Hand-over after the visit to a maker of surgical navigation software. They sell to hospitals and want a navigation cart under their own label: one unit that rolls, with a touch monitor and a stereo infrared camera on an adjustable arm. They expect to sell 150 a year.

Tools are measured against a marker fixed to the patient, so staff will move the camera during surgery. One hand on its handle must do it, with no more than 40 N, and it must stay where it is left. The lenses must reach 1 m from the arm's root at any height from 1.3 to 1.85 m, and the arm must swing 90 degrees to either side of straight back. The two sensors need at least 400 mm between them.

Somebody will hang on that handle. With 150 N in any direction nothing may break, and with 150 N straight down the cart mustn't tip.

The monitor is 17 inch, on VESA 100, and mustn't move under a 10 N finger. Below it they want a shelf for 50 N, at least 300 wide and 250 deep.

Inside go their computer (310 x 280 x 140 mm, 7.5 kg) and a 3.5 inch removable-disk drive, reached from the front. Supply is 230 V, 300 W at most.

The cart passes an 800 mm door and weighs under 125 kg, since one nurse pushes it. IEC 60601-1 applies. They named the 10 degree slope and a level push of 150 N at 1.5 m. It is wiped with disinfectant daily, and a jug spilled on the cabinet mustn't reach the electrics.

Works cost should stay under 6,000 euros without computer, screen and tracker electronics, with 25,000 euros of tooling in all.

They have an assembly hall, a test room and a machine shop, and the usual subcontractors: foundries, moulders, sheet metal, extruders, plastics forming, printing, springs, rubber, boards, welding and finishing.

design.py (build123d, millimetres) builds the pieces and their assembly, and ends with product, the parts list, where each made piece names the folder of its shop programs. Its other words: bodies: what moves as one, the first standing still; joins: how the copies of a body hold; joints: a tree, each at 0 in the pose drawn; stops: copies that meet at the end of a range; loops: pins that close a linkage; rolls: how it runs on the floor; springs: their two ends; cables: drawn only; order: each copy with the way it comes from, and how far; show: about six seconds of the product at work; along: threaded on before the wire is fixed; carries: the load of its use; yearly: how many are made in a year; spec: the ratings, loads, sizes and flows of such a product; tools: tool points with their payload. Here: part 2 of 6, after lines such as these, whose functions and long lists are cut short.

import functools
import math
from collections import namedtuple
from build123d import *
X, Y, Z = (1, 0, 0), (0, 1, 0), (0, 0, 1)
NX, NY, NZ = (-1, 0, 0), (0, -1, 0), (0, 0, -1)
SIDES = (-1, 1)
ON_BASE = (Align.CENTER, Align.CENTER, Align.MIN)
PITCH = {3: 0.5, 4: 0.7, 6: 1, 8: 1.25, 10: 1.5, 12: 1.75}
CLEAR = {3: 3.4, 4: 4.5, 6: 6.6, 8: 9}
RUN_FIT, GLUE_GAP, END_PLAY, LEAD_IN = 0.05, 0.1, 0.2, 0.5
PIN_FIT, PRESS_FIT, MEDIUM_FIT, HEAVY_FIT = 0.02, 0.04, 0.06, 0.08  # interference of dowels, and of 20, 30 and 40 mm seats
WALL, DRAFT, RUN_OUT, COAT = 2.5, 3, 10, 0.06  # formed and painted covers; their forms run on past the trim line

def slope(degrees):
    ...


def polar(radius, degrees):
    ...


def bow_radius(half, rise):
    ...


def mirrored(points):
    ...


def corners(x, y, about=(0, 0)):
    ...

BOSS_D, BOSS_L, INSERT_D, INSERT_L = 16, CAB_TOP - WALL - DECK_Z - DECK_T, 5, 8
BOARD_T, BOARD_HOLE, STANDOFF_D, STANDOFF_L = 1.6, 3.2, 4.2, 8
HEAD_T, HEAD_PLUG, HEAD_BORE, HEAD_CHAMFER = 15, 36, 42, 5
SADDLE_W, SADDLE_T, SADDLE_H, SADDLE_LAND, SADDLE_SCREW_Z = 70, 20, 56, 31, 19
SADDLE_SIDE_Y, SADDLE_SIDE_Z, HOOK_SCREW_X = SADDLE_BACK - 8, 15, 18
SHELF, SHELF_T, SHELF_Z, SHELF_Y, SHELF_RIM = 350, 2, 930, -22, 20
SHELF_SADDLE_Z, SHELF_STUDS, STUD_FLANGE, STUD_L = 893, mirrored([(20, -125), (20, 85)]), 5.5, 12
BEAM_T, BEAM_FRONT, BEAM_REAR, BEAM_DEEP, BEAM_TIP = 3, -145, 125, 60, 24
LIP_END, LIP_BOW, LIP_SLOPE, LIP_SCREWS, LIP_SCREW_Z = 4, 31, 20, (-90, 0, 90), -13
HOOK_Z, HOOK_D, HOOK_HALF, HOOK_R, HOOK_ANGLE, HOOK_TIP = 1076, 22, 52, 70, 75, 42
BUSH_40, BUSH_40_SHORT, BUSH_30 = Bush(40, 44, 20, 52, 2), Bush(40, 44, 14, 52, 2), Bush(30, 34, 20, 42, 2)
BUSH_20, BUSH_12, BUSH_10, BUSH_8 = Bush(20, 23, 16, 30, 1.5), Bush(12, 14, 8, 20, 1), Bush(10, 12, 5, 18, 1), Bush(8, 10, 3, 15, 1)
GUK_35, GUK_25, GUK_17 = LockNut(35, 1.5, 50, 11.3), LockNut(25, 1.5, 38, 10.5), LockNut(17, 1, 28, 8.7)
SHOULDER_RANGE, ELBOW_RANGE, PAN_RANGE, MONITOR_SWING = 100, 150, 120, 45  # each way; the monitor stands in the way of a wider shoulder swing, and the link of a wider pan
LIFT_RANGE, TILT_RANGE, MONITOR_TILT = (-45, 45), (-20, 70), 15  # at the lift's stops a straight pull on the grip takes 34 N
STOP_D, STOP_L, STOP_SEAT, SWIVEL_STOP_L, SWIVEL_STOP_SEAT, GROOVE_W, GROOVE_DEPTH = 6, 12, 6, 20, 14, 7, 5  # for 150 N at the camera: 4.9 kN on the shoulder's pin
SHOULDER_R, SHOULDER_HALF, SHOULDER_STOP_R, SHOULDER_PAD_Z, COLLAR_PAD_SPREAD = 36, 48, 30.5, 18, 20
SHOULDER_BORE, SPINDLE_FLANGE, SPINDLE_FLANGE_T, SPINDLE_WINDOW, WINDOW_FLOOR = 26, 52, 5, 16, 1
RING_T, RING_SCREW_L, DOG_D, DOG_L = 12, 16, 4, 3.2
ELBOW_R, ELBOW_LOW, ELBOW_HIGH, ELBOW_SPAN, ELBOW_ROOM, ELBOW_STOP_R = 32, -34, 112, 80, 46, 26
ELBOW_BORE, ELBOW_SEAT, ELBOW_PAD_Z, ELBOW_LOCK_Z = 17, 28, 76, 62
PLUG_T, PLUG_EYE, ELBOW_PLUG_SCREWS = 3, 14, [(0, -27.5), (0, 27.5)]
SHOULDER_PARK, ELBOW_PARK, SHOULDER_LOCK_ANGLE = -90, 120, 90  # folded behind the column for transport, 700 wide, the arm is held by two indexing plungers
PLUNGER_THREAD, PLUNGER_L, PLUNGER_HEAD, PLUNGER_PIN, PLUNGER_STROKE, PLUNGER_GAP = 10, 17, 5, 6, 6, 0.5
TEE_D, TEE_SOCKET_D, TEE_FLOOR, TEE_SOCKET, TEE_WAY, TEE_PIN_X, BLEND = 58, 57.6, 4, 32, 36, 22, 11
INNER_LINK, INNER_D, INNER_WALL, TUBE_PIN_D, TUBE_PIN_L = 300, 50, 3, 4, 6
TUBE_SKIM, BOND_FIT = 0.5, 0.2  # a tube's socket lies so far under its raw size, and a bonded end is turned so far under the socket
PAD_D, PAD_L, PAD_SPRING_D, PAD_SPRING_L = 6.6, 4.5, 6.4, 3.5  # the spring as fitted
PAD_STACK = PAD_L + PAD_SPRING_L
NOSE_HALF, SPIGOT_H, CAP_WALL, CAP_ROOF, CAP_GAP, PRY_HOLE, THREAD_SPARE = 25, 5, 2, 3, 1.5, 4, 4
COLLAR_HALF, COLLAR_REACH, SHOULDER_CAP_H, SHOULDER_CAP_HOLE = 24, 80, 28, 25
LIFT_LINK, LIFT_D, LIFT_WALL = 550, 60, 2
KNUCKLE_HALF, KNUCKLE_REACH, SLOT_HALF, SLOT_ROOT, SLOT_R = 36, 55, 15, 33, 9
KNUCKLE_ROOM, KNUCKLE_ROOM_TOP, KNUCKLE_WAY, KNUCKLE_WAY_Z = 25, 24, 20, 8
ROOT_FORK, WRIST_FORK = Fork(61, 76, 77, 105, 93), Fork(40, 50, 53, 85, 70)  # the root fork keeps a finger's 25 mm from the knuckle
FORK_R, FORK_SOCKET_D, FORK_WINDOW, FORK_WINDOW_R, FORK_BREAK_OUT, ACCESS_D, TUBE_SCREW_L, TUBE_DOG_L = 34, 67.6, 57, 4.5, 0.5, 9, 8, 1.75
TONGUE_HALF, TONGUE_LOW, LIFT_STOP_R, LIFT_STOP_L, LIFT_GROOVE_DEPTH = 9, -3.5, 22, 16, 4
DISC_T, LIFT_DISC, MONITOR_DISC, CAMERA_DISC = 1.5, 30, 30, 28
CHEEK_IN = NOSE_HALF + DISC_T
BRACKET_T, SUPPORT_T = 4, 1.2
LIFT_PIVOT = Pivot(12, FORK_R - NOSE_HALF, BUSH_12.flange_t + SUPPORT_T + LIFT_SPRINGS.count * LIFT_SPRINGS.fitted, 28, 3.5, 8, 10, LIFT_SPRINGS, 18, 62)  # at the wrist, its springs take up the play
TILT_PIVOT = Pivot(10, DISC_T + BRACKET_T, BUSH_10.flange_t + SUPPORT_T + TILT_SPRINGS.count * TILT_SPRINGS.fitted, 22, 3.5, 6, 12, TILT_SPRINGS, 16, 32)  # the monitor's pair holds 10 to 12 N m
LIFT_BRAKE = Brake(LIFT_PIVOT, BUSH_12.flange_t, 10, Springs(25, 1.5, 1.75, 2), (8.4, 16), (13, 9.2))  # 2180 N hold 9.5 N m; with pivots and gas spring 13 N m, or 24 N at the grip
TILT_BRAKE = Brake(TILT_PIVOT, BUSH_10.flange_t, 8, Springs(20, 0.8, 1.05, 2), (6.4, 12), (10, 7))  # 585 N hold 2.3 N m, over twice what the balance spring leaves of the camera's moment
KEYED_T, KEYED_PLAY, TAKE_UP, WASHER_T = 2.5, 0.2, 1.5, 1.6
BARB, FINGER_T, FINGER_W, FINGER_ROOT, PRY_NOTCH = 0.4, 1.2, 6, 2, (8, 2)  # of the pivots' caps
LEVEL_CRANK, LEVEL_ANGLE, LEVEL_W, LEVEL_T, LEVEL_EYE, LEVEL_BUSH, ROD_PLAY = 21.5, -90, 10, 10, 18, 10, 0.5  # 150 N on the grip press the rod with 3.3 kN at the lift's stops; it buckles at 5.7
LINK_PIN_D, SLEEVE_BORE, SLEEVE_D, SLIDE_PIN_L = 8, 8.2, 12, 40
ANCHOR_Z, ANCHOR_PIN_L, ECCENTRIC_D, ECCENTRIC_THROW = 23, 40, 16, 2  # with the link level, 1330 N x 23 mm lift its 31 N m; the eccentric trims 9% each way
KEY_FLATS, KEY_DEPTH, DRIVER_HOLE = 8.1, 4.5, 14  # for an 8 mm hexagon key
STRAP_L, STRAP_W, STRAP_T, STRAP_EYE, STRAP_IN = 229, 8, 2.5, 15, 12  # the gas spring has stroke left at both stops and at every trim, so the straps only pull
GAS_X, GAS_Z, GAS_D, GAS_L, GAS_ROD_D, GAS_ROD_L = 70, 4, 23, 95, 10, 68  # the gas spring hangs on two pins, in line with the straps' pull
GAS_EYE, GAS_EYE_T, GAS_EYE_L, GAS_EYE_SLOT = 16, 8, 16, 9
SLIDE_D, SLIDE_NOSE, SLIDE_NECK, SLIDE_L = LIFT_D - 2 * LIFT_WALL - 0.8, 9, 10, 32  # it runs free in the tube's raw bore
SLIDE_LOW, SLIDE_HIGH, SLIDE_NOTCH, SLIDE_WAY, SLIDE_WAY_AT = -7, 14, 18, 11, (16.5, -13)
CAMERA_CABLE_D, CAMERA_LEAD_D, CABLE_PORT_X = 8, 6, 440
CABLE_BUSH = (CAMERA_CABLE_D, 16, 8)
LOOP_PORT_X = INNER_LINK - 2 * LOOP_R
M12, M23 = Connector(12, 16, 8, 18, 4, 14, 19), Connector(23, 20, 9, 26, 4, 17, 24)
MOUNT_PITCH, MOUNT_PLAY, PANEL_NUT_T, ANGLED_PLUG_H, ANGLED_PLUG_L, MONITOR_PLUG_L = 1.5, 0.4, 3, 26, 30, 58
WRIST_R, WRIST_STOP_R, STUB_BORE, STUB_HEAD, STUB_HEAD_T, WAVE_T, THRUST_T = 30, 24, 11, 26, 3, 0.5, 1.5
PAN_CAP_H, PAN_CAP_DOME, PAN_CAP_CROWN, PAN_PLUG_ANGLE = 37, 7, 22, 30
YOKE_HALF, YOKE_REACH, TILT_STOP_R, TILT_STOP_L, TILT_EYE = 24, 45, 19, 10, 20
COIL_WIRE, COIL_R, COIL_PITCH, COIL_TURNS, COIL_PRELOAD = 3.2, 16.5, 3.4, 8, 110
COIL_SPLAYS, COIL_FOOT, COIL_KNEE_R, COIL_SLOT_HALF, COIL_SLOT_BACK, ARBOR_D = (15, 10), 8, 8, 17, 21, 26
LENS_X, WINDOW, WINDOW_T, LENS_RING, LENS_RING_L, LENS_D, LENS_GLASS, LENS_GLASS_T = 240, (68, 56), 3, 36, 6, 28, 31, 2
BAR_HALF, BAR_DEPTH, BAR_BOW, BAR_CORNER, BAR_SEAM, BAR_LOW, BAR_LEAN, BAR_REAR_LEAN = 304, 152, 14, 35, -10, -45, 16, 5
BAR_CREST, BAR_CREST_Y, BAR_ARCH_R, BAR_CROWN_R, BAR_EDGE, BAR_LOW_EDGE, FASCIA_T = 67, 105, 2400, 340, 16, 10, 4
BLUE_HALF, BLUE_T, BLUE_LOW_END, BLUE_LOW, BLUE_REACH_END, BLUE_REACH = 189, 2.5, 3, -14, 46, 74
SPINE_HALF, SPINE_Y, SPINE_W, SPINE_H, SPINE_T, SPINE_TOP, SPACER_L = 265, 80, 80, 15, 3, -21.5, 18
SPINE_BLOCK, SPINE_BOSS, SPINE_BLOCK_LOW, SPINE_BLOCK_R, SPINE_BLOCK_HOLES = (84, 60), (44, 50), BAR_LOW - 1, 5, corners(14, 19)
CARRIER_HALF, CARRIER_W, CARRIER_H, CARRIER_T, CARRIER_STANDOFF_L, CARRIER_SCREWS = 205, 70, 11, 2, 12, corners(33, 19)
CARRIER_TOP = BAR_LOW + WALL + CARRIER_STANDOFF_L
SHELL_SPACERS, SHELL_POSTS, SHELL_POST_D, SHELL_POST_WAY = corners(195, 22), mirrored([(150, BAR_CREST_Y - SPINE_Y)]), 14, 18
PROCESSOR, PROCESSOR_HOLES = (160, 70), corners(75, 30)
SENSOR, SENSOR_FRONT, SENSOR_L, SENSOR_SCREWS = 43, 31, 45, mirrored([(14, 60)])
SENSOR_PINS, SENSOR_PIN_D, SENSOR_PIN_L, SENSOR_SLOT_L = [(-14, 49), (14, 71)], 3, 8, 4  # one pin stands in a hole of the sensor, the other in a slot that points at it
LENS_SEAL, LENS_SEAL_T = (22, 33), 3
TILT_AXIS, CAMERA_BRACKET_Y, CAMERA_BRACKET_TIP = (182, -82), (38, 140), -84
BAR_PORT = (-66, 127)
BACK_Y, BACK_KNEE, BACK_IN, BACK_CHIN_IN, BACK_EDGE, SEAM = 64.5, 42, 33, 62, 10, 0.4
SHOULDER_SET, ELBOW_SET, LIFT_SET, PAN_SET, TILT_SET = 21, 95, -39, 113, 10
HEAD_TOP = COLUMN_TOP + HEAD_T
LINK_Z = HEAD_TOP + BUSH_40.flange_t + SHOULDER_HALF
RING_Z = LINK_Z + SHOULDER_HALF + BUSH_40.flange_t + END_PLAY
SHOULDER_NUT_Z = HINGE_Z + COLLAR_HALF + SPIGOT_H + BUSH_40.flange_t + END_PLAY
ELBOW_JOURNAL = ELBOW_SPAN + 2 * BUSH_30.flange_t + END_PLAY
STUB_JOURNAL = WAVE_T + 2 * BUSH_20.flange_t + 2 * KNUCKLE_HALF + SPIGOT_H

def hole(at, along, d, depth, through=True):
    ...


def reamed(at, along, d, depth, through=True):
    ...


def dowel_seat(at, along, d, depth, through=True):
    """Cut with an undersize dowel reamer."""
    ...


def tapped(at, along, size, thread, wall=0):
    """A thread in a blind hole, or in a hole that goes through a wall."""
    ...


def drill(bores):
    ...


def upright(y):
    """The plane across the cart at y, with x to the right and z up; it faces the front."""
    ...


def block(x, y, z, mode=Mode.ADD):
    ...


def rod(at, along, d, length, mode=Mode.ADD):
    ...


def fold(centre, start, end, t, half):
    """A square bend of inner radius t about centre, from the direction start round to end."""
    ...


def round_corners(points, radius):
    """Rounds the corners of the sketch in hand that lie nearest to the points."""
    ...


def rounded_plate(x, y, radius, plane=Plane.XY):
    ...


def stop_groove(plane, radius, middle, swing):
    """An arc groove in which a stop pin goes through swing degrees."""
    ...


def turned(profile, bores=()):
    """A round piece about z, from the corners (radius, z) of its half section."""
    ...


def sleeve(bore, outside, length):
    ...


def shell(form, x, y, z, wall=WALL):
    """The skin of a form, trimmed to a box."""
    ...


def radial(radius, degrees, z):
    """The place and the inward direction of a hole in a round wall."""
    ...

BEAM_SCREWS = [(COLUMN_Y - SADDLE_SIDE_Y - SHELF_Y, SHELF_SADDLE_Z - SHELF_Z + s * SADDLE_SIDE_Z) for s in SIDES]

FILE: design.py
def make_shelf_beam():
    """A tapered channel under the shelf that straddles the saddle; the origin is the shelf's."""
    t, flat, top = BEAM_T, SADDLE_W / 2 - BEAM_T, -SHELF_T
    with BuildPart() as part:
        block((-flat, flat), (BEAM_FRONT, BEAM_REAR), (top - t, top))
        for s in SIDES:
            fold((s * flat, (BEAM_FRONT + BEAM_REAR) / 2, top - 2 * t), Z, (s, 0, 0), t, (BEAM_REAR - BEAM_FRONT) / 2)
            with BuildSketch(Plane.YZ.offset(s * (flat + 1.5 * t))):
                low = [(BEAM_FRONT, top - BEAM_TIP), (BEAM_REAR - 50, top - BEAM_DEEP), (BEAM_REAR, top - BEAM_DEEP)]
                Polygon(*low, (BEAM_REAR, top - 2 * t), (BEAM_FRONT, top - 2 * t), align=None)
                round_corners(low, 5)
                with Locations(BEAM_SCREWS):
                    Circle(CLEAR[6] / 2 + 0.2, mode=Mode.SUBTRACT)
            extrude(amount=t / 2, both=True)
        drill([hole((x, y, top), NZ, STUD_FLANGE + 0.3, t) for x, y in SHELF_STUDS])
    return part.part


def make_shelf_lip():
    """The origin lies on the middle of the shelf's front top edge."""
    radius = bow_radius(SHELF / 2, LIP_BOW)
    with BuildPart() as part:
        with BuildSketch():
            Rectangle(SHELF, 2 * LIP_BOW, align=(Align.CENTER, Align.MAX))
            with Locations((0, radius - LIP_END - LIP_BOW)):
                Circle(radius, mode=Mode.INTERSECT)
        extrude(amount=-SHELF_RIM)
        split(bisect_by=Plane((0, -2, 0), z_dir=(0, *polar(1, 90 + LIP_SLOPE))), keep=Keep.BOTTOM)
        for s in SIDES:
            block((s * 8, s * (LIP_SCREWS[-1] - 8)), (-22, 1), (WALL - SHELF_RIM, -10), Mode.SUBTRACT)
        drill([hole((x, 0, LIP_SCREW_Z), NY, INSERT_D, INSERT_L + 2, False) for x in LIP_SCREWS])
    return part.part


HOOK_BORES = [hole((s * HOOK_SCREW_X, HOOK_D / 2, 0), NY, CLEAR[6], HOOK_D) for s in SIDES]


def hook_end(side):
    """The tip of a hook, and the direction from it into the bar."""
    bend, tip = polar(HOOK_R, 90 - HOOK_ANGLE), polar(1, -HOOK_ANGLE)
    return (side * (HOOK_HALF + bend[0] + HOOK_TIP * tip[0]), bend[1] - HOOK_R + HOOK_TIP * tip[1], 0), (-side * tip[0], -tip[1], 0)


def make_hook_bar():
    knee = HOOK_HALF + HOOK_R * slope(HOOK_ANGLE / 2)
    with BuildPart() as part:
        with BuildLine() as path:
            FilletPolyline(hook_end(-1)[0], (-knee, 0, 0), (knee, 0, 0), hook_end(1)[0], radius=HOOK_R)
        with BuildSketch(Plane(hook_end(-1)[0], z_dir=hook_end(-1)[1])):
            Circle(HOOK_D / 2)
        sweep(path=path.wire())
        chamfer(part.faces().filter_by(GeomType.PLANE).edges(), 1)
        drill(HOOK_BORES)
    return part.part


# ---------------------------------------------------------------- swivels


def nut_seat(nut, z):
    """A lock nut's thread and pitch, its shoulder."""
    return nut.thread, nut.pitch, z, nut.thread - 1.5 * nut.pitch, 2 * nut.pitch


def threaded_end(nut, z, bore):
    """The corners of a spindle's end, from the lock nut's shoulder at z to the bore."""
    d, pitch, _, relief, width = nut_seat(nut, z)
    end = z + nut.width + THREAD_SPARE
    return [(relief / 2, z), (relief / 2, z + width), (d / 2, z + width), (d / 2, end - pitch), (d / 2 - pitch, end), (bore / 2, end)]


def journal(d, z):
    return [((d - RUN_FIT) / 2, z[0]), ((d - RUN_FIT) / 2, z[1] - LEAD_IN), ((d - RUN_FIT) / 2 - LEAD_IN, z[1])]


def spindle_window():
    return rounded_plate((-SPINDLE_FLANGE * 0.6, SPINDLE_FLANGE * 0.6), [LINK_Z - HEAD_TOP + s * SPINDLE_WINDOW / 2 for s in SIDES], 6, upright(WINDOW_FLOOR))


SPINDLE_DOG_BORE = hole(*radial(BUSH_40.bore / 2, 90, RING_Z + RING_T / 2 - HEAD_TOP), DOG_D + 0.1, (BUSH_40.bore - SHOULDER_BORE) / 2 + 0.5)
SHOULDER_PARK_BORE = hole(*radial(BUSH_40.bore / 2, 90 + SHOULDER_PARK + SHOULDER_LOCK_ANGLE, LINK_Z - SHOULDER_PAD_Z - HEAD_TOP), PLUNGER_PIN + 0.2, (BUSH_40.bore - SHOULDER_BORE) / 2 + 0.5)
ELBOW_PARK_BORE = hole(*radial(BUSH_30.bore / 2, ELBOW_PARK, ELBOW_HIGH + BUSH_30.flange_t - ELBOW_LOCK_Z), PLUNGER_PIN + 0.2, (BUSH_30.bore - ELBOW_BORE) / 2 + 1)


def make_shoulder_spindle():
    """z = 0 is the top of the column head. The camera cable leaves by the window at the rear."""
    low, seat_r, flange, bore = -HEAD_T - HEAD_PLUG, (HEAD_BORE + HEAVY_FIT) / 2, SPINDLE_FLANGE / 2, SHOULDER_BORE / 2
    nut_z, foot = SHOULDER_NUT_Z - HEAD_TOP, low - SPINDLE_FLANGE_T
    with BuildPart() as part:
        add(turned([(bore, foot), (flange, foot), (flange, low), (seat_r, low), (seat_r, -2), *journal(BUSH_40.bore, (-0.5, nut_z)), *threaded_end(GUK_35, nut_z, SHOULDER_BORE)]))
        extrude(spindle_window(), amount=-flange, mode=Mode.SUBTRACT)
        drill([SPINDLE_DOG_BORE, SHOULDER_PARK_BORE])
    return part.part


def make_elbow_spindle():
    """z = 0 is the underside of the elbow knuckle; the spindle hangs from it along +z."""
    r, bore = (BUSH_30.bore + MEDIUM_FIT) / 2, ELBOW_BORE / 2
    return turned([(bore, -ELBOW_SEAT), (r - 1, -ELBOW_SEAT), (r, 1 - ELBOW_SEAT), (r, -1), *journal(BUSH_30.bore, (-0.5, ELBOW_JOURNAL)), *threaded_end(GUK_25, ELBOW_JOURNAL, ELBOW_BORE)], [ELBOW_PARK_BORE])


def make_pan_stub():
    """z = 0 is the top of the yoke."""
    r, low, head = (BUSH_20.bore + PRESS_FIT) / 2, -2 * YOKE_HALF, STUB_HEAD / 2
    foot = low - STUB_HEAD_T
    return turned([(STUB_BORE / 2, foot), (head, foot), (head, low), (r, low), (r, -1), *journal(BUSH_20.bore, (-0.5, STUB_JOURNAL)), *threaded_end(GUK_17, STUB_JOURNAL, STUB_BORE)])


RING_BORES = [tapped(*radial(SHOULDER_R, 90, RING_T / 2), 6, 17, 17), dowel_seat((0, -SHOULDER_STOP_R, RING_T), NZ, STOP_D, STOP_SEAT, False)]


def make_stop_ring():
    """Stands still between the shoulder hub and the monitor collar, so that neither drags the other; its screw's dog keys it to the spindle."""
    r, bore, c = SHOULDER_R, BUSH_40.bore / 2, LEAD_IN
    return turned([(bore, c), (bore + c, 0), (r - c, 0), (r, c), (r, RING_T - c), (r - c, RING_T), (bore, RING_T)], RING_BORES)


def make_friction_pad():
    r = PAD_D / 2
    return turned([(0, 0), (r, 0), (r, PAD_L - LEAD_IN), (r - LEAD_IN, PAD_L), (0, PAD_L)])


def pad_bore(barrel, bush, z, degrees):
    """The hole for a friction pad, the spring that takes up its wear, and its screw."""
    return tapped(*radial(barrel, degrees, z), 8, barrel - bush.bore / 2 - PAD_STACK + 2, barrel - bush.outside / 2 + 1)


def plunger_bore(barrel, bush, z, degrees):
    wall = barrel - bush.outside / 2 + 1.5
    return tapped(*radial(barrel, degrees, z), PLUNGER_THREAD, wall, wall)


# Each pad and plunger: the bush beside it, its height and its angle
SHOULDER_PADS, COLLAR_PADS = [(BUSH_40, s * SHOULDER_PAD_Z, 180) for s in SIDES], [(BUSH_40, 0, 180 + s * COLLAR_PAD_SPREAD) for s in SIDES]
ELBOW_PAD, WRIST_PAD = (BUSH_30, ELBOW_PAD_Z, 90), (BUSH_20, 0, 180)
SHOULDER_LOCK, ELBOW_LOCK = (BUSH_40, -SHOULDER_PAD_Z, SHOULDER_LOCK_ANGLE), (BUSH_30, ELBOW_LOCK_Z, 180)


def nosed_plan(barrel, half, length):
    with BuildSketch() as plan:
        Circle(barrel)
        Rectangle(length, 2 * half, align=(Align.MIN, Align.CENTER))
        round_corners([(math.sqrt(barrel**2 - half**2), s * half) for s in SIDES], BLEND)
    return plan.sketch


def lead_in(part, d, heights):
    chamfer([e for e in part.edges().filter_by(GeomType.CIRCLE) if abs(e.radius - d / 2) < 1e-3 and any(abs(e.center().Z - z) < 1e-3 for z in heights)], LEAD_IN)


def tee_pins(barrel):
    return [dowel_seat((barrel + TEE_PIN_X, s * TEE_D / 2, 0), (0, -s, 0), TUBE_PIN_D, TEE_D / 2 - INNER_D / 2 + 1) for s in SIDES]


def tee_plan(barrel):
    return nosed_plan(barrel, TEE_D / 2, barrel + TEE_FLOOR + TEE_SOCKET)


def tee_end():
    with BuildSketch(Plane.YZ) as end:
        Rectangle(TEE_D, TEE_D)
    return end.sketch


def tee(barrel, z, bush):
    """An upright barrel with a socket for the inner tube along +x."""
    with BuildPart() as part:
        rod((0, 0, z[0]), Z, 2 * barrel, z[1] - z[0])
        extrude(tee_plan(barrel), amount=TEE_D / 2, both=True)
        split(bisect_by=Plane.YZ.offset(barrel + 1), keep=Keep.BOTTOM)
        rod((barrel + 1, 0, 0), X, TEE_SOCKET_D, TEE_FLOOR + TEE_SOCKET - 1)
        rod((0, 0, z[0]), Z, bush.outside, z[1] - z[0], Mode.SUBTRACT)
        lead_in(part, bush.outside, z[1:])
        rod((barrel + TEE_FLOOR, 0, 0), X, INNER_D - TUBE_SKIM, TEE_SOCKET, Mode.SUBTRACT)
        rod((0, 0, 0), X, TEE_WAY, barrel + TEE_FLOOR, Mode.SUBTRACT)
    return part.part


SHOULDER_HUB_BORES = [*tee_pins(SHOULDER_R), *(pad_bore(SHOULDER_R, *pad) for pad in SHOULDER_PADS), plunger_bore(SHOULDER_R, *SHOULDER_LOCK)]
ELBOW_HUB_BORES = [*tee_pins(ELBOW_R), pad_bore(ELBOW_R, *ELBOW_PAD), plunger_bore(ELBOW_R, *ELBOW_LOCK), *(tapped((x, y, ELBOW_LOW), Z, 3, 9) for x, y in ELBOW_PLUG_SCREWS)]


def shoulder_groove():
    return stop_groove(Plane.XY.offset(-SHOULDER_HALF), SHOULDER_STOP_R, 0, 2 * SHOULDER_RANGE)


def elbow_groove():
    return stop_groove(Plane.XY.offset(ELBOW_HIGH), ELBOW_STOP_R, 0, 2 * ELBOW_RANGE)


def make_shoulder_hub():
    with BuildPart() as part:
        add(tee(SHOULDER_R, (-SHOULDER_HALF, SHOULDER_HALF), BUSH_40))
        lead_in(part, BUSH_40.outside, [-SHOULDER_HALF])
        extrude(shoulder_groove(), amount=GROOVE_DEPTH, mode=Mode.SUBTRACT)
        drill(SHOULDER_HUB_BORES)
    return part.part


def make_elbow_hub():
    with BuildPart() as part:
        add(tee(ELBOW_R, (ELBOW_LOW, ELBOW_HIGH), BUSH_30))
        rod((0, 0, ELBOW_LOW), Z, ELBOW_ROOM, ELBOW_HIGH - ELBOW_SPAN - ELBOW_LOW, Mode.SUBTRACT)
        extrude(elbow_groove(), amount=-GROOVE_DEPTH, mode=Mode.SUBTRACT)
        drill(ELBOW_HUB_BORES)
    return part.part


INNER_TUBE_L = INNER_LINK - SHOULDER_R - ELBOW_R - 2 * TEE_FLOOR
INNER_TUBE_BORES = [
    *(hole(*radial(INNER_D / 2, a, z), TUBE_PIN_D + 0.1, INNER_WALL + 1) for a in (90, 270) for z in (TEE_PIN_X - TEE_FLOOR, INNER_TUBE_L - TEE_PIN_X + TEE_FLOOR)),
    hole(*radial(INNER_D / 2, 0, LOOP_PORT_X - SHOULDER_R - TEE_FLOOR), CABLE_BUSH[1], INNER_WALL + 3),
]


def link_tube(d, wall, length, ends, bores):
    """A tube with turned ends; each is given by its socket's depth and its clearance."""
    (first, near), (second, far) = ((depth + LEAD_IN, (d - TUBE_SKIM - fit) / 2) for depth, fit in ends)
    r, bore, c = d / 2, d / 2 - wall, LEAD_IN
    return turned([(bore, 0), (near - c, 0), (near, c), (near, first), (r, first), (r, length - second), (far, length - second), (far, length - c), (far - c, length), (bore, length)], bores)


def make_inner_tube():
    return link_tube(INNER_D, INNER_WALL, INNER_TUBE_L, [(TEE_SOCKET, BOND_FIT)] * 2, INNER_TUBE_BORES)


def pry_hole(radius):
    """A pin in it levers the cap off its spigot."""
    return hole(*radial(radius, 90, SPIGOT_H + PRY_HOLE / 2), PRY_HOLE, CAP_WALL + 0.5)


def cup(radius, height, hole_d, dome=0):
    """A thin cap that is pressed on a spigot; its rim is at z = 0."""
    inside, bore = radius - CAP_WALL, hole_d / 2
    top = [(PAN_CAP_CROWN / 2, height + dome)] * bool(dome) + [(bore, height + dome)]
    with BuildPart() as part:
        with BuildSketch(Plane.XZ):
            Polygon((inside, LEAD_IN), (inside + LEAD_IN, 0), (radius, 0), (radius, height), *top, (bore, height - CAP_ROOF), (inside, height - CAP_ROOF), align=None)
            round_corners([(radius, height)], 4)
        revolve(axis=Axis.Z)
        drill([pry_hole(radius)])
    return part.part


def make_shoulder_cap():
    return cup(SHOULDER_R, SHOULDER_CAP_H, SHOULDER_CAP_HOLE)


def make_pan_cap():
    return cup(WRIST_R, PAN_CAP_H, M12.mount, PAN_CAP_DOME)


ELBOW_PLUG_BORES = [hole((x, y, -PLUG_T), Z, CLEAR[3], PLUG_T) for x, y in ELBOW_PLUG_SCREWS]


def make_elbow_plug():
    """A lid with a loose pilot, on two screws. The camera cable turns freely in its eye, and is kept off the spindle's edge"""
    r, eye = ELBOW_ROOM / 2 - END_PLAY, PLUG_EYE / 2
    return turned([(eye, 1 - PLUG_T), (eye + 1, -PLUG_T), (ELBOW_R - 1, -PLUG_T), (ELBOW_R, 1 - PLUG_T), (ELBOW_R, 0), (r, 0), (r, 5), (r - 1, 6), (eye + 1, 6), (eye, 5)], ELBOW_PLUG_BORES)


# ---------------------------------------------------------------- knuckles


def nose_side(barrel, half, reach):
    with BuildSketch(Plane.XZ) as side:
        with Locations((reach, 0)):
            Rectangle(reach + barrel + 1, 2 * half, align=(Align.MAX, Align.CENTER))
            Circle(half)
    return side.sketch


def knuckle_plan(barrel, half, reach):
    return nosed_plan(barrel, NOSE_HALF, reach + half + 1)


def spigot_d(barrel):
    return 2 * (barrel - CAP_WALL) + HEAVY_FIT


def knuckle(barrel, half, reach, spigot=False):
    """An upright barrel with a round nose, whose pivot runs along y at x = reach."""
    with BuildPart() as part:
        extrude(knuckle_plan(barrel, half, reach), amount=half + 1, both=True)
        extrude(nose_side(barrel, half, reach), amount=barrel + 1, both=True, mode=Mode.INTERSECT)
        if spigot:
            rod((0, 0, half), Z, spigot_d(barrel), SPIGOT_H)
    return part.part


def cheek_groove(reach, side, radius, middle, swing):
    return stop_groove(upright(side * NOSE_HALF).shift_origin((reach, side * NOSE_HALF, 0)), radius, middle, swing)


def cut_cheek_grooves(reach, radius, middle, swing, depth):
    for s in SIDES:
        extrude(cheek_groove(reach, s, radius, middle, swing), amount=s * depth, mode=Mode.SUBTRACT)


def cut_swivel_bore(part, d, z):
    rod((0, 0, z[0]), Z, d, z[1] - z[0], Mode.SUBTRACT)
    lead_in(part, d, z)


def link_slot(half=SLOT_HALF, radius=SLOT_R):
    return rounded_plate((SLOT_ROOT, KNUCKLE_REACH + KNUCKLE_HALF + 20), (-half, half), radius)


def rod_slot():
    """Just wide enough for the levelling rod, so that it keeps out the fingers that aim the camera."""
    return link_slot(LEVEL_T / 2 + ROD_PLAY, LEVEL_T / 2 + ROD_PLAY - 0.1)


def cheek_bores(make, x, z, *sizes):
    return [make((x, s * NOSE_HALF, z), (0, -s, 0), *sizes) for s in SIDES]


CHEEK_T = NOSE_HALF - SLOT_HALF
LEVEL_PIN = polar(LEVEL_CRANK, LEVEL_ANGLE)
LIFT_PIVOT_BORES = cheek_bores(tapped, KNUCKLE_REACH, 0, LIFT_PIVOT.thread, CHEEK_T, CHEEK_T)
ELBOW_LEVEL_BORE = dowel_seat((KNUCKLE_REACH + LEVEL_PIN[0], NOSE_HALF, LEVEL_PIN[1]), NY, LINK_PIN_D, 2 * NOSE_HALF)
WRIST_LEVEL_BORE = dowel_seat((KNUCKLE_REACH - LEVEL_PIN[0], NOSE_HALF, LEVEL_PIN[1]), NY, LINK_PIN_D, 2 * NOSE_HALF)
ECCENTRIC_BORE = reamed((KNUCKLE_REACH - ECCENTRIC_THROW, NOSE_HALF, ANCHOR_Z), NY, ECCENTRIC_D, 2 * NOSE_HALF)
ECCENTRIC_SCREWS = [(KNUCKLE_REACH - ECCENTRIC_THROW, s * (SLOT_HALF + CHEEK_T / 2)) for s in SIDES]
ELBOW_STOP_BORE = dowel_seat((-ELBOW_STOP_R, 0, -KNUCKLE_HALF), Z, STOP_D, SWIVEL_STOP_SEAT, False)
ELBOW_KNUCKLE_BORES = [
    hole((SLOT_ROOT + SLOT_R, 0, KNUCKLE_WAY_Z), NX, KNUCKLE_WAY, SLOT_ROOT + SLOT_R - 5),
    *(tapped((x, y, KNUCKLE_HALF), NZ, 4, 6, 6) for x, y in ECCENTRIC_SCREWS),
]
LIFT_GROOVE = (LIFT_STOP_R, 180 + sum(LIFT_RANGE) / 2, LIFT_RANGE[1] - LIFT_RANGE[0])


def make_elbow_knuckle():
    with BuildPart() as part:
        add(knuckle(ELBOW_R, KNUCKLE_HALF, KNUCKLE_REACH))
        extrude(link_slot(), amount=KNUCKLE_HALF, both=True, mode=Mode.SUBTRACT)
        rod((0, 0, -KNUCKLE_HALF), Z, BUSH_30.bore, ELBOW_SEAT, Mode.SUBTRACT)
        rod((0, 0, -KNUCKLE_HALF), Z, KNUCKLE_ROOM, KNUCKLE_HALF + KNUCKLE_ROOM_TOP, Mode.SUBTRACT)
        cut_cheek_grooves(KNUCKLE_REACH, *LIFT_GROOVE, LIFT_GROOVE_DEPTH)
        drill([*LIFT_PIVOT_BORES, ELBOW_LEVEL_BORE, ECCENTRIC_BORE, ELBOW_STOP_BORE, *ELBOW_KNUCKLE_BORES])
    return part.part


WRIST_BORES = [pad_bore(WRIST_R, *WRIST_PAD)]
WRIST_PIVOT_BORES = cheek_bores(tapped, KNUCKLE_REACH, 0, LIFT_PIVOT.thread, LIFT_PIVOT.thread_l + 2)


def wrist_groove():
    return stop_groove(Plane.XY.offset(-KNUCKLE_HALF), WRIST_STOP_R, 0, 2 * PAN_RANGE)


def make_wrist_knuckle():
    with BuildPart() as part:
        add(knuckle(WRIST_R, KNUCKLE_HALF, KNUCKLE_REACH, spigot=True))
        extrude(rod_slot(), amount=KNUCKLE_HALF, both=True, mode=Mode.SUBTRACT)
        cut_swivel_bore(part, BUSH_20.outside, (-KNUCKLE_HALF, KNUCKLE_HALF + SPIGOT_H))
        extrude(wrist_groove(), amount=GROOVE_DEPTH, mode=Mode.SUBTRACT)
        drill([*WRIST_PIVOT_BORES, WRIST_LEVEL_BORE, *WRIST_BORES])
    return part.part


COLLAR_BORES = [pad_bore(SHOULDER_R, *pad) for pad in COLLAR_PADS]
COLLAR_PIVOT_BORES = cheek_bores(tapped, COLLAR_REACH, 0, TILT_PIVOT.thread, TILT_PIVOT.thread_l + 2)
COLLAR_GROOVE = (TILT_STOP_R, -90, 2 * MONITOR_TILT)


def collar_groove():
    return stop_groove(Plane.XY.offset(-COLLAR_HALF), SHOULDER_STOP_R, 0, 2 * MONITOR_SWING)


def make_monitor_collar():
    with BuildPart() as part:
        add(knuckle(SHOULDER_R, COLLAR_HALF, COLLAR_REACH, spigot=True))
        cut_swivel_bore(part, BUSH_40.outside, (-COLLAR_HALF, COLLAR_HALF + SPIGOT_H))
        extrude(collar_groove(), amount=GROOVE_DEPTH, mode=Mode.SUBTRACT)
        cut_cheek_grooves(COLLAR_REACH, *COLLAR_GROOVE, GROOVE_DEPTH)
        drill(COLLAR_BORES + COLLAR_PIVOT_BORES)
    return part.part


YOKE_PIVOT_BORES = cheek_bores(tapped, YOKE_REACH, 0, TILT_PIVOT.thread, NOSE_HALF - COIL_SLOT_HALF, NOSE_HALF - COIL_SLOT_HALF)
YOKE_STOP_BORE = dowel_seat((-WRIST_STOP_R, 0, YOKE_HALF), NZ, STOP_D, SWIVEL_STOP_SEAT, False)
YOKE_GROOVE = (TILT_STOP_R, -sum(TILT_RANGE) / 2, TILT_RANGE[1] - TILT_RANGE[0])


def coil_slot():
    return rounded_plate((-COIL_SLOT_HALF, COIL_SLOT_HALF), (-YOKE_HALF - 11, YOKE_HALF + 11), 9, Plane.YZ.offset(YOKE_REACH - COIL_SLOT_BACK))


def make_camera_yoke():
    with BuildPart() as part:
        add(knuckle(WRIST_R, YOKE_HALF, YOKE_REACH))
        cut_swivel_bore(part, BUSH_20.bore, (-YOKE_HALF, YOKE_HALF))
        cut_cheek_grooves(YOKE_REACH, *YOKE_GROOVE, GROOVE_DEPTH)
        extrude(coil_slot(), amount=COIL_SLOT_BACK + YOKE_HALF, mode=Mode.SUBTRACT)
        drill([*YOKE_PIVOT_BORES, YOKE_STOP_BORE])
    return part.part


COIL_SWEEP = 360 * COIL_TURNS + 90 + TILT_SET - sum(COIL_SPLAYS)
COIL_L = COIL_PITCH * COIL_SWEEP / 360


def coil_leg(seat_at, splay):
    """Root, knee and tip of a leg that leaves the top of the coil toward +x, and ends flat under a seat."""
    root, height = Vector(*polar(COIL_R, 90 + splay)), seat_at - COIL_WIRE / 2
    knee = Vector(root.X + (height - root.Y) / slope(splay), height)
    return [root, knee, knee + Vector(COIL_FOOT, 0)]


COIL_LEGS = [
    [p.rotate(Axis.Z, -TILT_SET) - Vector(0, 0, COIL_L / 2) for p in coil_leg(SPINE_BLOCK_LOW - BRACKET_T - TILT_AXIS[1], COIL_SPLAYS[0])],
    [Vector(-p.Y, -p.X, COIL_L / 2) for p in coil_leg(COIL_SLOT_BACK, COIL_SPLAYS[1])],
]

def make_tilt_balance_spring():
    """One leg lifts the camera's bracket, the other bears on the back of the yoke's slot."""
    with BuildPart() as part:
        with Locations((0, 0, -(COIL_L + COIL_WIRE + GLUE_GAP) / 2)):
            add(sleeve(2 * COIL_R - COIL_WIRE - GLUE_GAP, 2 * COIL_R + COIL_WIRE + GLUE_GAP, COIL_L + COIL_WIRE + GLUE_GAP))
        for leg in COIL_LEGS:
            with BuildLine() as path:
                FilletPolyline(*leg, radius=COIL_KNEE_R)
            with BuildSketch(Plane(leg[0], z_dir=leg[1] - leg[0])):
                Circle(COIL_WIRE / 2)
            sweep(path=path.wire())
    return part.part


ARBOR_L = 2 * (COIL_SLOT_HALF - END_PLAY)


def make_spring_arbor():
    """It rides on the ends of the two pivots, inside the balance spring."""
    return sleeve(CLEAR[TILT_PIVOT.thread], ARBOR_D, ARBOR_L)


def pivot_holes(p):
    """Two holes for a pin spanner."""
    return [hole((s * (p.head / 2 - 3), 0, p.cheek + p.stack + p.head_t), NZ, 3, p.head_t) for s in SIDES]


def pivot_seat(p):
    """As nut_seat, for a pivot's thread."""
    return p.thread, PITCH[p.thread], 0, p.thread - 1.4 * PITCH[p.thread], 2


def pivot_foot(p):
    """The corners of the thread that goes into a knuckle, up to the shank; z = 0 is the shoulder."""
    d, pitch, _, relief, width = pivot_seat(p)
    r, shank = d / 2, (p.d - RUN_FIT) / 2
    return [(0, -p.thread_l), (r - pitch, -p.thread_l), (r, pitch - p.thread_l), (r, -width), (relief / 2, -width), (relief / 2, 0), (shank - 0.3, 0), (shank, 0.3)]


def pivot(p):
    """A shoulder screw from hardened and tempered bar."""
    shank, head, under_head = (p.d - RUN_FIT) / 2, p.head / 2, p.cheek + p.stack
    top = under_head + p.head_t
    return turned([*pivot_foot(p), (shank, under_head), (head, under_head), (head, top - LEAD_IN), (head - LEAD_IN, top), (0, top)], pivot_holes(p))


def make_lift_pivot():
    return pivot(LIFT_PIVOT)


def make_tilt_pivot():
    return pivot(TILT_PIVOT)


Stack = namedtuple("Stack", "inner springs outer shoulder washer nut end")


def stack(b):
    """How far from the knuckle's cheek each piece of a brake begins; inner and outer are its keyed washers."""
    inner = b.pivot.cheek + b.flange_t
    outer = inner + KEYED_T + b.springs.count * b.springs.fitted
    washer = outer + KEYED_T
    return Stack(inner, inner + KEYED_T, outer, washer - TAKE_UP, washer, washer + WASHER_T, washer + WASHER_T + b.nut[1] + TAKE_UP)


def brake_seat(b):
    """As nut_seat, for the thread of a brake's nut."""
    d, pitch, _, relief, width = pivot_seat(b.pivot)
    return d, pitch, stack(b).shoulder, relief, width


def stud_flats(b):
    """They begin under the bush's flange, which moves in as the disc wears."""
    return rounded_plate((-b.flats / 2, b.flats / 2), (-b.pivot.d, b.pivot.d), 1, Plane.XY.offset(b.pivot.cheek))


def brake_stud(b):
    """Its flats take the spanner that seats it, and key the washers, so that the joint can't turn the nut."""
    d, pitch, shoulder, relief, width = brake_seat(b)
    r, shank, end = d / 2, (b.pivot.d - RUN_FIT) / 2, stack(b).end
    with BuildPart() as part:
        add(turned([*pivot_foot(b.pivot), (shank, shoulder), (relief / 2, shoulder), (relief / 2, shoulder + width), (r, shoulder + width), (r, end - pitch), (r - pitch, end), (0, end)]))
        for s in SIDES:
            block((s * b.flats / 2, s * b.pivot.d), (-b.pivot.d, b.pivot.d), (b.pivot.cheek, end), Mode.SUBTRACT)
    return part.part


def make_lift_brake_stud():
    return brake_stud(LIFT_BRAKE)


def make_tilt_brake_stud():
    return brake_stud(TILT_BRAKE)


def keyed_washer(b):
    with BuildPart() as part:
        Cylinder(b.pivot.head / 2, KEYED_T, align=ON_BASE)
        with BuildSketch() as keyhole:
            Circle((b.pivot.d + KEYED_PLAY) / 2)
            Rectangle(b.flats + KEYED_PLAY, 2 * b.pivot.d, mode=Mode.INTERSECT)
        extrude(keyhole.sketch, amount=KEYED_T, mode=Mode.SUBTRACT)
    return part.part


def make_lift_keyed_washer():
    return keyed_washer(LIFT_BRAKE)


def make_tilt_keyed_washer():
    return keyed_washer(TILT_BRAKE)


def snap_cap(p, under, over, floor):
    """Four fingers snap round a rim that lies from z = under to over; a notch in the skirt takes a lever. z = 0 is the knuckle's cheek."""
    r, edge, rim = p.cap / 2, p.head / 2, p.cheek + CAP_GAP
    bore, tip = edge + END_PLAY, under - 1.6
    skirt = [(r - CAP_WALL, floor), (r - CAP_WALL, rim), (r, rim), (r, floor + 1), (r - 1, floor + CAP_WALL), (0, floor + CAP_WALL), (0, floor)]
    ledge = [(bore, floor), (bore, over + 1), (edge - 2 * BARB, over + 1), (edge - 2 * BARB, over), (bore, over)]
    barb = [(bore, under + 0.1), (edge - BARB, under - 0.5), (edge - BARB, under - 0.8), (bore + 0.2, tip), (bore + FINGER_T, tip), (bore + FINGER_T, floor)]
    with BuildPart() as part:
        add(turned([*skirt, *ledge, *barb]))
        with BuildSketch(Plane.XY.offset(tip)) as gaps:
            Circle(bore + FINGER_T + 0.2)
            for angle in (0, 90):
                Rectangle(p.cap, FINGER_W, rotation=angle, mode=Mode.SUBTRACT)
        extrude(gaps.sketch, amount=over + FINGER_ROOT - tip, mode=Mode.SUBTRACT)
        block((-PRY_NOTCH[0] / 2, PRY_NOTCH[0] / 2), (bore + FINGER_T + 0.2, r), (rim, rim + PRY_NOTCH[1]), Mode.SUBTRACT)
    return part.part


def pivot_cap(p):
    under = p.cheek + p.stack
    return snap_cap(p, under, under + p.head_t, under + p.head_t + FINGER_ROOT)


def brake_cap(b):
    z = stack(b)
    return snap_cap(b.pivot, z.outer, z.washer, z.end + TAKE_UP)


def make_lift_cap():
    return pivot_cap(LIFT_PIVOT)


def make_tilt_cap():
    return pivot_cap(TILT_PIVOT)


def make_lift_brake_cap():
    return brake_cap(LIFT_BRAKE)


def make_tilt_brake_cap():
    return brake_cap(TILT_BRAKE)


def make_lift_friction_disc():
    return sleeve(LIFT_PIVOT.d + 0.3, LIFT_DISC, DISC_T)


def make_monitor_friction_disc():
    return sleeve(TILT_PIVOT.d + 0.3, MONITOR_DISC, DISC_T)


def make_camera_friction_disc():
    return sleeve(TILT_PIVOT.d + 0.3, CAMERA_DISC, DISC_T)


# ---------------------------------------------------------------- lifting link

def fork_holes(make, x, z, d, depth=FORK_R - CHEEK_IN):
    return [make((x, s * FORK_R, z), (0, -s, 0), d, depth) for s in SIDES]


FORK_PIVOT_BORE = reamed((0, FORK_R, 0), NY, BUSH_12.outside, 2 * FORK_R)
ROOT_FORK_BORES = [
    FORK_PIVOT_BORE,
    *fork_holes(dowel_seat, -LIFT_STOP_R, 0, STOP_D),
    *fork_holes(hole, -ECCENTRIC_THROW, ANCHOR_Z, DRIVER_HOLE),  # with the link level, a hexagon key reaches the eccentric
    dowel_seat((GAS_X, FORK_R, GAS_Z), NY, LINK_PIN_D, FORK_R + TONGUE_HALF),
    *fork_holes(hole, GAS_X, GAS_Z, ACCESS_D),  # the gas spring's pin goes in through one, and is driven out through the other
]
# The levelling pin goes in and out with the link resting on its top stop, or lowered under its load
WRIST_FORK_BORES = [FORK_PIVOT_BORE, *(b for lift in (LIFT_RANGE[1], LIFT_SET) for x, z in [polar(LEVEL_CRANK, LEVEL_ANGLE - lift)] for b in fork_holes(hole, -x, z, ACCESS_D))]
FORK_PIN_BORES = fork_holes(dowel_seat, WRIST_FORK.pin, 0, TUBE_PIN_D, FORK_R - LIFT_D / 2 + 1)
TUBE_SCREW_ANGLES, FORK_SOCKET_WALL = (0, 90, 180, 270), (FORK_SOCKET_D - LIFT_D + TUBE_SKIM) / 2
FORK_SCREW_BORES = [tapped((ROOT_FORK.pin, *polar(FORK_SOCKET_D / 2, a)), (0, *polar(-1, a)), 6, FORK_SOCKET_WALL + 0.5, FORK_SOCKET_WALL + 0.5) for a in TUBE_SCREW_ANGLES]


def fork_side(f):
    with BuildSketch(Plane.XZ) as side:
        Circle(FORK_R)
        Rectangle(f.end, 2 * FORK_R, align=(Align.MIN, Align.CENTER))
    return side.sketch


def fork_end():
    with BuildSketch(Plane.YZ) as end:
        Rectangle(2 * FORK_R, 2 * FORK_R)
    return end.sketch


def fork_gap(f):
    return rounded_plate((-CHEEK_IN, CHEEK_IN), (-FORK_R - 14, FORK_R + 14), 12, Plane.YZ.offset(f.root))


def root_window():
    """Straps, levelling rod and cable pass the slotted tongue that takes the gas spring's eye."""
    with BuildSketch(Plane.YZ.offset(ROOT_FORK.floor)) as window:
        Circle(FORK_WINDOW / 2)
        with Locations((0, TONGUE_LOW)):
            RectangleRounded(2 * TONGUE_HALF, FORK_WINDOW, 2, align=(Align.CENTER, Align.MIN), mode=Mode.SUBTRACT)
        round_corners(mirrored([(TONGUE_HALF, FORK_WINDOW / 2)]), FORK_WINDOW_R)
        with Locations((0, GAS_Z)):
            SlotCenterToCenter(GAS_EYE + 1, GAS_EYE_SLOT, rotation=90)
    return window.sketch


def wrist_window():
    with BuildSketch(Plane.YZ.offset(WRIST_FORK.floor)) as window:
        Circle(FORK_WINDOW / 2)
    return window.sketch


def fork(f, window, bores):
    with BuildPart() as part:
        extrude(fork_side(f), amount=FORK_R, both=True)
        split(bisect_by=Plane.YZ.offset(f.square), keep=Keep.BOTTOM)
        rod((f.square, 0, 0), X, FORK_SOCKET_D, f.end - f.square)
        extrude(fork_gap(f), amount=-f.root - FORK_R, mode=Mode.SUBTRACT)
        rod((f.floor, 0, 0), X, LIFT_D - TUBE_SKIM, f.end - f.floor, Mode.SUBTRACT)
        extrude(window, amount=f.root - FORK_BREAK_OUT - f.floor, mode=Mode.SUBTRACT)
        drill(bores)
    return part.part


def make_link_fork():
    """The tube is only screwed into it, and slides off when the gas spring is changed."""
    return fork(ROOT_FORK, root_window(), ROOT_FORK_BORES + FORK_SCREW_BORES)


def make_wrist_fork():
    return fork(WRIST_FORK, wrist_window(), WRIST_FORK_BORES + FORK_PIN_BORES)


LIFT_TUBE_L = LIFT_LINK - ROOT_FORK.floor - WRIST_FORK.floor
LIFT_TUBE_BORES = [
    *(hole(*radial(LIFT_D / 2, a, ROOT_FORK.pin - ROOT_FORK.floor), DOG_D + 0.1, LIFT_WALL + 1) for a in TUBE_SCREW_ANGLES),
    *(hole(*radial(LIFT_D / 2, a, LIFT_TUBE_L - WRIST_FORK.pin + WRIST_FORK.floor), TUBE_PIN_D + 0.1, LIFT_WALL + 1) for a in (90, 270)),
    hole(*radial(LIFT_D / 2, 270, CABLE_PORT_X - ROOT_FORK.floor), CABLE_BUSH[1], LIFT_WALL + 3),
]


def make_lift_tube():
    return link_tube(LIFT_D, LIFT_WALL, LIFT_TUBE_L, [(ROOT_FORK.end - ROOT_FORK.floor, RUN_FIT), (WRIST_FORK.end - WRIST_FORK.floor, BOND_FIT)], LIFT_TUBE_BORES)


def link_eyes(length, d, t):
    return [reamed((x, 0, t / 2), NZ, d, t) for x in (0, length)]


def flat_link(length, width, eye, t, bores):
    with BuildPart() as part:
        with BuildSketch():
            Rectangle(length, width, align=(Align.MIN, Align.CENTER))
            with Locations((0, 0), (length, 0)):
                Circle(eye / 2)
            round_corners(corners(length / 2 - math.sqrt(eye**2 - width**2) / 2, width / 2, (length / 2, 0)), eye / 2)
        extrude(amount=t / 2, both=True)
        drill(bores)
    return part.part


LEVEL_ROD_BORES, STRAP_BORES = link_eyes(LIFT_LINK, LEVEL_BUSH, LEVEL_T), link_eyes(STRAP_L, BUSH_8.outside, STRAP_T)


def make_levelling_rod():
    """With the lift tube it makes a parallelogram, which keeps the pan axis upright. Tempered plate: it springs back if an overload bows it against the tube."""
    return flat_link(LIFT_LINK, LEVEL_W, LEVEL_EYE, LEVEL_T, LEVEL_ROD_BORES)


def make_spring_strap():
    """Both eyes are bushed. The flange lies inside at the anchor, against the sleeve, and outside at the slide, against the retainer"""
    return flat_link(STRAP_L, STRAP_W, STRAP_EYE, STRAP_T, STRAP_BORES)


ROD_SLEEVE_L, STRAP_SLEEVE_L = SLOT_HALF - LEVEL_T / 2 - END_PLAY, 2 * (STRAP_IN - BUSH_8.flange_t - END_PLAY)


def make_rod_sleeve():
    return sleeve(SLEEVE_BORE, SLEEVE_D, ROD_SLEEVE_L)


def make_strap_sleeve():
    return sleeve(SLEEVE_BORE, SLEEVE_D, STRAP_SLEEVE_L)


ECCENTRIC_L = CHEEK_T - END_PLAY
ECCENTRIC_BORES = [dowel_seat((ECCENTRIC_THROW, 0, ECCENTRIC_L), NZ, LINK_PIN_D, ECCENTRIC_L)]


def make_balance_eccentric():
    """Turning the pair raises or lowers the straps' pivot, which sets the balance."""
    r = (ECCENTRIC_D - RUN_FIT) / 2
    with BuildPart() as part:
        add(turned([(0, 0), (r - LEAD_IN, 0), (r, LEAD_IN), (r, ECCENTRIC_L), (0, ECCENTRIC_L)], ECCENTRIC_BORES))
        with BuildSketch(Plane.XY.offset(ECCENTRIC_L)):
            with Locations((ECCENTRIC_THROW, 0)):
                RegularPolygon(KEY_FLATS / 2, 6, major_radius=False)
        extrude(amount=-KEY_DEPTH, mode=Mode.SUBTRACT)
    return part.part


SLIDE_NOSE_HALF = STRAP_IN - 0.3
SLIDE_WAY_BORE = hole((SLIDE_NECK + SLIDE_L, *SLIDE_WAY_AT), NX, SLIDE_WAY, SLIDE_L)
SLIDE_PIN_BORES = [dowel_seat((0, SLIDE_NOSE_HALF, GAS_Z), NY, LINK_PIN_D, 2 * SLIDE_NOSE_HALF)]


def slide_nose():
    return rounded_plate((-SLIDE_NOSE_HALF, SLIDE_NOSE_HALF), (SLIDE_LOW, SLIDE_HIGH), 2, Plane.YZ.offset(SLIDE_NECK))


def slide_slot():
    return rounded_plate((-GAS_EYE_SLOT / 2, GAS_EYE_SLOT / 2), (SLIDE_LOW - 6, SLIDE_HIGH + 6), GAS_EYE_SLOT / 2 - 0.1, Plane.YZ.offset(SLIDE_NECK))


def slide_guide():
    with BuildSketch(Plane.YZ.offset(SLIDE_NECK)) as guide:
        Circle(SLIDE_D / 2)
        with Locations((0, SLIDE_LOW)):
            RectangleRounded(SLIDE_NOTCH, SLIDE_D, 5.5, align=(Align.CENTER, Align.MAX), mode=Mode.SUBTRACT)
    return guide.sketch


def make_spring_slide():
    """It guides the pin that joins straps and gas spring, at x = 0; the levelling rod runs in the notch."""
    with BuildPart() as part:
        extrude(slide_guide(), amount=SLIDE_L)
        extrude(slide_nose(), amount=-SLIDE_NOSE - SLIDE_NECK)
        extrude(slide_slot(), amount=-SLIDE_NOSE - SLIDE_NECK, mode=Mode.SUBTRACT)
        drill([SLIDE_WAY_BORE, *SLIDE_PIN_BORES])
    return part.part


# ---------------------------------------------------------------- camera bar

BAR_REAR_R = bow_radius(BAR_HALF, BAR_BOW)


def bar_plan(z, inset, way):
    """The bar's outline at height z; ends and back lean in on the way up or down from the seam."""
    rise = way * (z - BAR_SEAM)
    half = BAR_HALF - rise * slope(BAR_LEAN) - inset * math.hypot(1, slope(BAR_LEAN))
    rear, front = rise * slope(BAR_REAR_LEAN) + inset, -BAR_CORNER - 5 + rise * slope(DRAFT) + inset
    with BuildSketch(Plane.XY.offset(z)) as plan:
        with Locations((0, front)):
            Rectangle(2 * half, 2 * BAR_DEPTH, align=(Align.CENTER, Align.MIN))
        with Locations((0, BAR_DEPTH - BAR_REAR_R)):
            Circle(BAR_REAR_R - rear, mode=Mode.INTERSECT)
        fillet(vertices(), BAR_CORNER - inset)
    return plan.sketch


def bar_roof(inset):
    """All that lies under the roof, which is arched along the bar and crowned across it."""
    with BuildPart() as roof:
        with BuildSketch(Plane((0, 0, BAR_CREST - BAR_ARCH_R), x_dir=Y, z_dir=(1, 0, slope(10)))):
            with Locations((BAR_CREST_Y, BAR_ARCH_R - BAR_CROWN_R)):
                Circle(BAR_CROWN_R - inset)
            with Locations((BAR_CREST_Y - 50, BAR_ARCH_R)):
                Rectangle(240, 240, mode=Mode.INTERSECT)
        revolve(axis=Axis((0, 0, BAR_CREST - BAR_ARCH_R), Y), revolution_arc=20)
    return roof.part


@functools.cache
def bar_top_form(inset):
    with BuildPart() as form:
        loft([bar_plan(z, inset, 1) for z in (BAR_SEAM - RUN_OUT, BAR_CREST + 5)], ruled=True)
        add(bar_roof(inset), mode=Mode.INTERSECT)
        fillet(form.faces().sort_by(Axis.Z)[-1].edges(), BAR_EDGE - inset)
    return form.part


@functools.cache
def bar_low_form(inset):
    with BuildPart() as form:
        loft([bar_plan(z, inset, -1) for z in (BAR_LOW + inset, BAR_SEAM + RUN_OUT)], ruled=True)
        fillet(form.edges().group_by(Axis.Z)[0], BAR_LOW_EDGE - inset)
    return form.part


def make_camera_top_shell():
    with BuildPart() as part:
        shell(bar_top_form, (-320, 320), (FASCIA_T + GLUE_GAP, 200), (BAR_SEAM + SEAM / 2, 100))
    return part.part


def block_opening():
    return rounded_plate(*[(at - v / 2 - 1, at + v / 2 + 1) for at, v in zip((0, SPINE_Y), SPINE_BLOCK)], SPINE_BLOCK_R + 1, Plane.XY.offset(BAR_LOW))


BOTTOM_SHELL_BORES = [hole((x, SPINE_Y + y, BAR_LOW), Z, CLEAR[3] + 0.6, WALL) for x, y in SHELL_SPACERS]


def make_camera_bottom_shell():
    with BuildPart() as part:
        shell(bar_low_form, (-320, 320), (FASCIA_T + SEAM, 200), (-100, BAR_SEAM - SEAM / 2))
        extrude(block_opening(), amount=WALL, mode=Mode.SUBTRACT)
        drill([*BOTTOM_SHELL_BORES, hole((*BAR_PORT, BAR_LOW), Z, M12.mount + MOUNT_PLAY, WALL)])
    return part.part


def fascia_face():
    crown = BAR_ARCH_R - BAR_CROWN_R + math.sqrt(BAR_CROWN_R**2 - (BAR_CREST_Y - FASCIA_T) ** 2)
    half = [(BAR_HALF - abs(z - BAR_SEAM) * slope(BAR_LEAN), z) for z in (BAR_LOW, BAR_SEAM, BAR_CREST)]
    with BuildSketch(upright(FASCIA_T)) as face:
        Polygon(*half, *[(-x, z) for x, z in reversed(half)], align=None)
        with Locations((0, BAR_CREST - BAR_ARCH_R)):
            Circle(crown, mode=Mode.INTERSECT)
        round_corners(mirrored([(BAR_HALF - 15, BAR_CREST / 2)]), BAR_EDGE)
        round_corners(mirrored([half[0]]), BAR_LOW_EDGE)
    return face.sketch


def make_camera_fascia():
    with BuildPart() as part:
        extrude(fascia_face(), amount=FASCIA_T)
        with BuildSketch(upright(FASCIA_T)):
            with Locations(mirrored([(LENS_X, 0)])):
                SlotOverall(*WINDOW)
        extrude(amount=FASCIA_T, mode=Mode.SUBTRACT)
    return part.part


def make_camera_blue_panel():
    """Wraps over the front edge of the bar, between the windows."""
    low_r, reach_r = bow_radius(BLUE_HALF, BLUE_LOW_END - BLUE_LOW), bow_radius(BLUE_HALF, BLUE_REACH - BLUE_REACH_END)
    with BuildPart() as part:
        with BuildSketch(upright(-BLUE_T)):
            with Locations((0, BLUE_LOW + low_r)):
                Circle(low_r)
            Rectangle(2 * BLUE_HALF, 200, mode=Mode.INTERSECT)
        extrude(amount=-BAR_DEPTH)
        with Locations((0, BLUE_REACH - reach_r, 0)):
            Cylinder(reach_r, 300, mode=Mode.INTERSECT)
        add(bar_roof(-BLUE_T), mode=Mode.INTERSECT)
        add(bar_roof(-2 * GLUE_GAP).split(Plane((0, FASCIA_T / 2, 0), z_dir=Y)), mode=Mode.SUBTRACT)
        extrude(fascia_face(), amount=FASCIA_T, mode=Mode.SUBTRACT)
    return part.part


def make_filter_window():
    """Black acrylic that passes 850 nm."""
    with BuildPart() as part:
        with BuildSketch():
            SlotOverall(*(v - 2 * GLUE_GAP for v in WINDOW))
            Circle(LENS_RING / 2 + GLUE_GAP / 2, mode=Mode.SUBTRACT)
        extrude(amount=WINDOW_T)
    return part.part


def make_lens_ring():
    """z = 0 is its back; the front is a cone down to the cover glass."""
    r, glass, bore = LENS_RING / 2, LENS_GLASS / 2 + GLUE_GAP, LENS_D / 2 - 1
    return turned([(glass, 0), (r, 0), (r, LENS_RING_L), (r - 1.5, LENS_RING_L), (bore, LENS_GLASS_T + 1), (bore, LENS_GLASS_T), (glass, LENS_GLASS_T)])


def make_lens_seal():
    """Soft black foam between the lens and its window, which keeps the flash out."""
    return sleeve(*LENS_SEAL, LENS_SEAL_T)


SENSOR_SEATS, SENSOR_PIN_SEATS = ([(s * LENS_X + x, y - SPINE_Y) for s in SIDES for x, y in points] for points in (SENSOR_SCREWS, SENSOR_PINS))
SPINE_BORES = [
    *(hole((x, y, 0), NZ, CLEAR[4], SPINE_T) for x, y in SPINE_BLOCK_HOLES + SENSOR_SEATS),
    *(dowel_seat((x, y, 0), NZ, SENSOR_PIN_D, SPINE_T) for x, y in SENSOR_PIN_SEATS),
    *(hole((x, y, 0), NZ, SHELL_POST_WAY, SPINE_T) for x, y in SHELL_POSTS),
    *(tapped((x, y, 0), NZ, 3, SPINE_T, SPINE_T) for x, y in PROCESSOR_HOLES),
]


def make_tracker_spine():
    """One channel carries both sensors, and is held only in its middle; the shells don't touch it."""
    with BuildPart() as part:
        with BuildSketch(Plane.YZ):
            Rectangle(SPINE_W, SPINE_H, align=(Align.CENTER, Align.MAX))
            with Locations((0, -SPINE_T)):
                Rectangle(SPINE_W - 2 * SPINE_T, SPINE_H, align=(Align.CENTER, Align.MAX), mode=Mode.SUBTRACT)
        extrude(amount=SPINE_HALF, both=True)
        drill(SPINE_BORES)
    return part.part


def make_shell_carrier():
    """A channel inside the spine that takes both shells, and leads every knock on them into the spine block. z = 0 is its top."""
    t, flat = CARRIER_T, CARRIER_W / 2 - 2 * CARRIER_T
    with BuildPart() as part:
        with BuildSketch():
            Rectangle(2 * CARRIER_HALF, 2 * flat)
            RectangleRounded(*(v + 1 for v in SPINE_BOSS), SPINE_BLOCK_R, mode=Mode.SUBTRACT)
            for points, d in ((CARRIER_SCREWS + SHELL_POSTS, CLEAR[4]), (SHELL_SPACERS, STANDOFF_D)):
                with Locations(points):
                    Circle(d / 2, mode=Mode.SUBTRACT)
        extrude(amount=-t)
        for s in SIDES:
            fold((0, s * flat, -2 * t), Z, (0, s, 0), t, CARRIER_HALF)
            block((-CARRIER_HALF, CARRIER_HALF), (s * (flat + t), s * CARRIER_W / 2), (-CARRIER_H, -2 * t))
    return part.part


SPINE_BLOCK_H, SPINE_BLOCK_STEP = SPINE_TOP - SPINE_T - SPINE_BLOCK_LOW, CARRIER_TOP - CARRIER_T - SPINE_BLOCK_LOW
SPINE_BLOCK_TOP_BORES = [
    *(tapped((x, y, SPINE_BLOCK_H), NZ, 4, SPINE_BLOCK_H / 2, SPINE_BLOCK_H) for x, y in SPINE_BLOCK_HOLES),
    *(tapped((x, y, SPINE_BLOCK_STEP), NZ, 4, 8) for x, y in CARRIER_SCREWS),
]
SPINE_BLOCK_LOW_BORES = [*(tapped((x, y, 0), Z, 4, SPINE_BLOCK_H / 2, SPINE_BLOCK_H) for x, y in SPINE_BLOCK_HOLES), tapped((0, 0, 0), Z, 8, 16, SPINE_BLOCK_H)]


def spine_block_plan(size):
    return rounded_plate(*[(-v / 2, v / 2) for v in size], SPINE_BLOCK_R)


def make_spine_block():
    """The shell carrier lies on its step, the spine on its boss."""
    with BuildPart() as part:
        extrude(spine_block_plan(SPINE_BLOCK), amount=SPINE_BLOCK_STEP)
        extrude(spine_block_plan(SPINE_BOSS), amount=SPINE_BLOCK_H)
        drill(SPINE_BLOCK_TOP_BORES + SPINE_BLOCK_LOW_BORES)
    return part.part
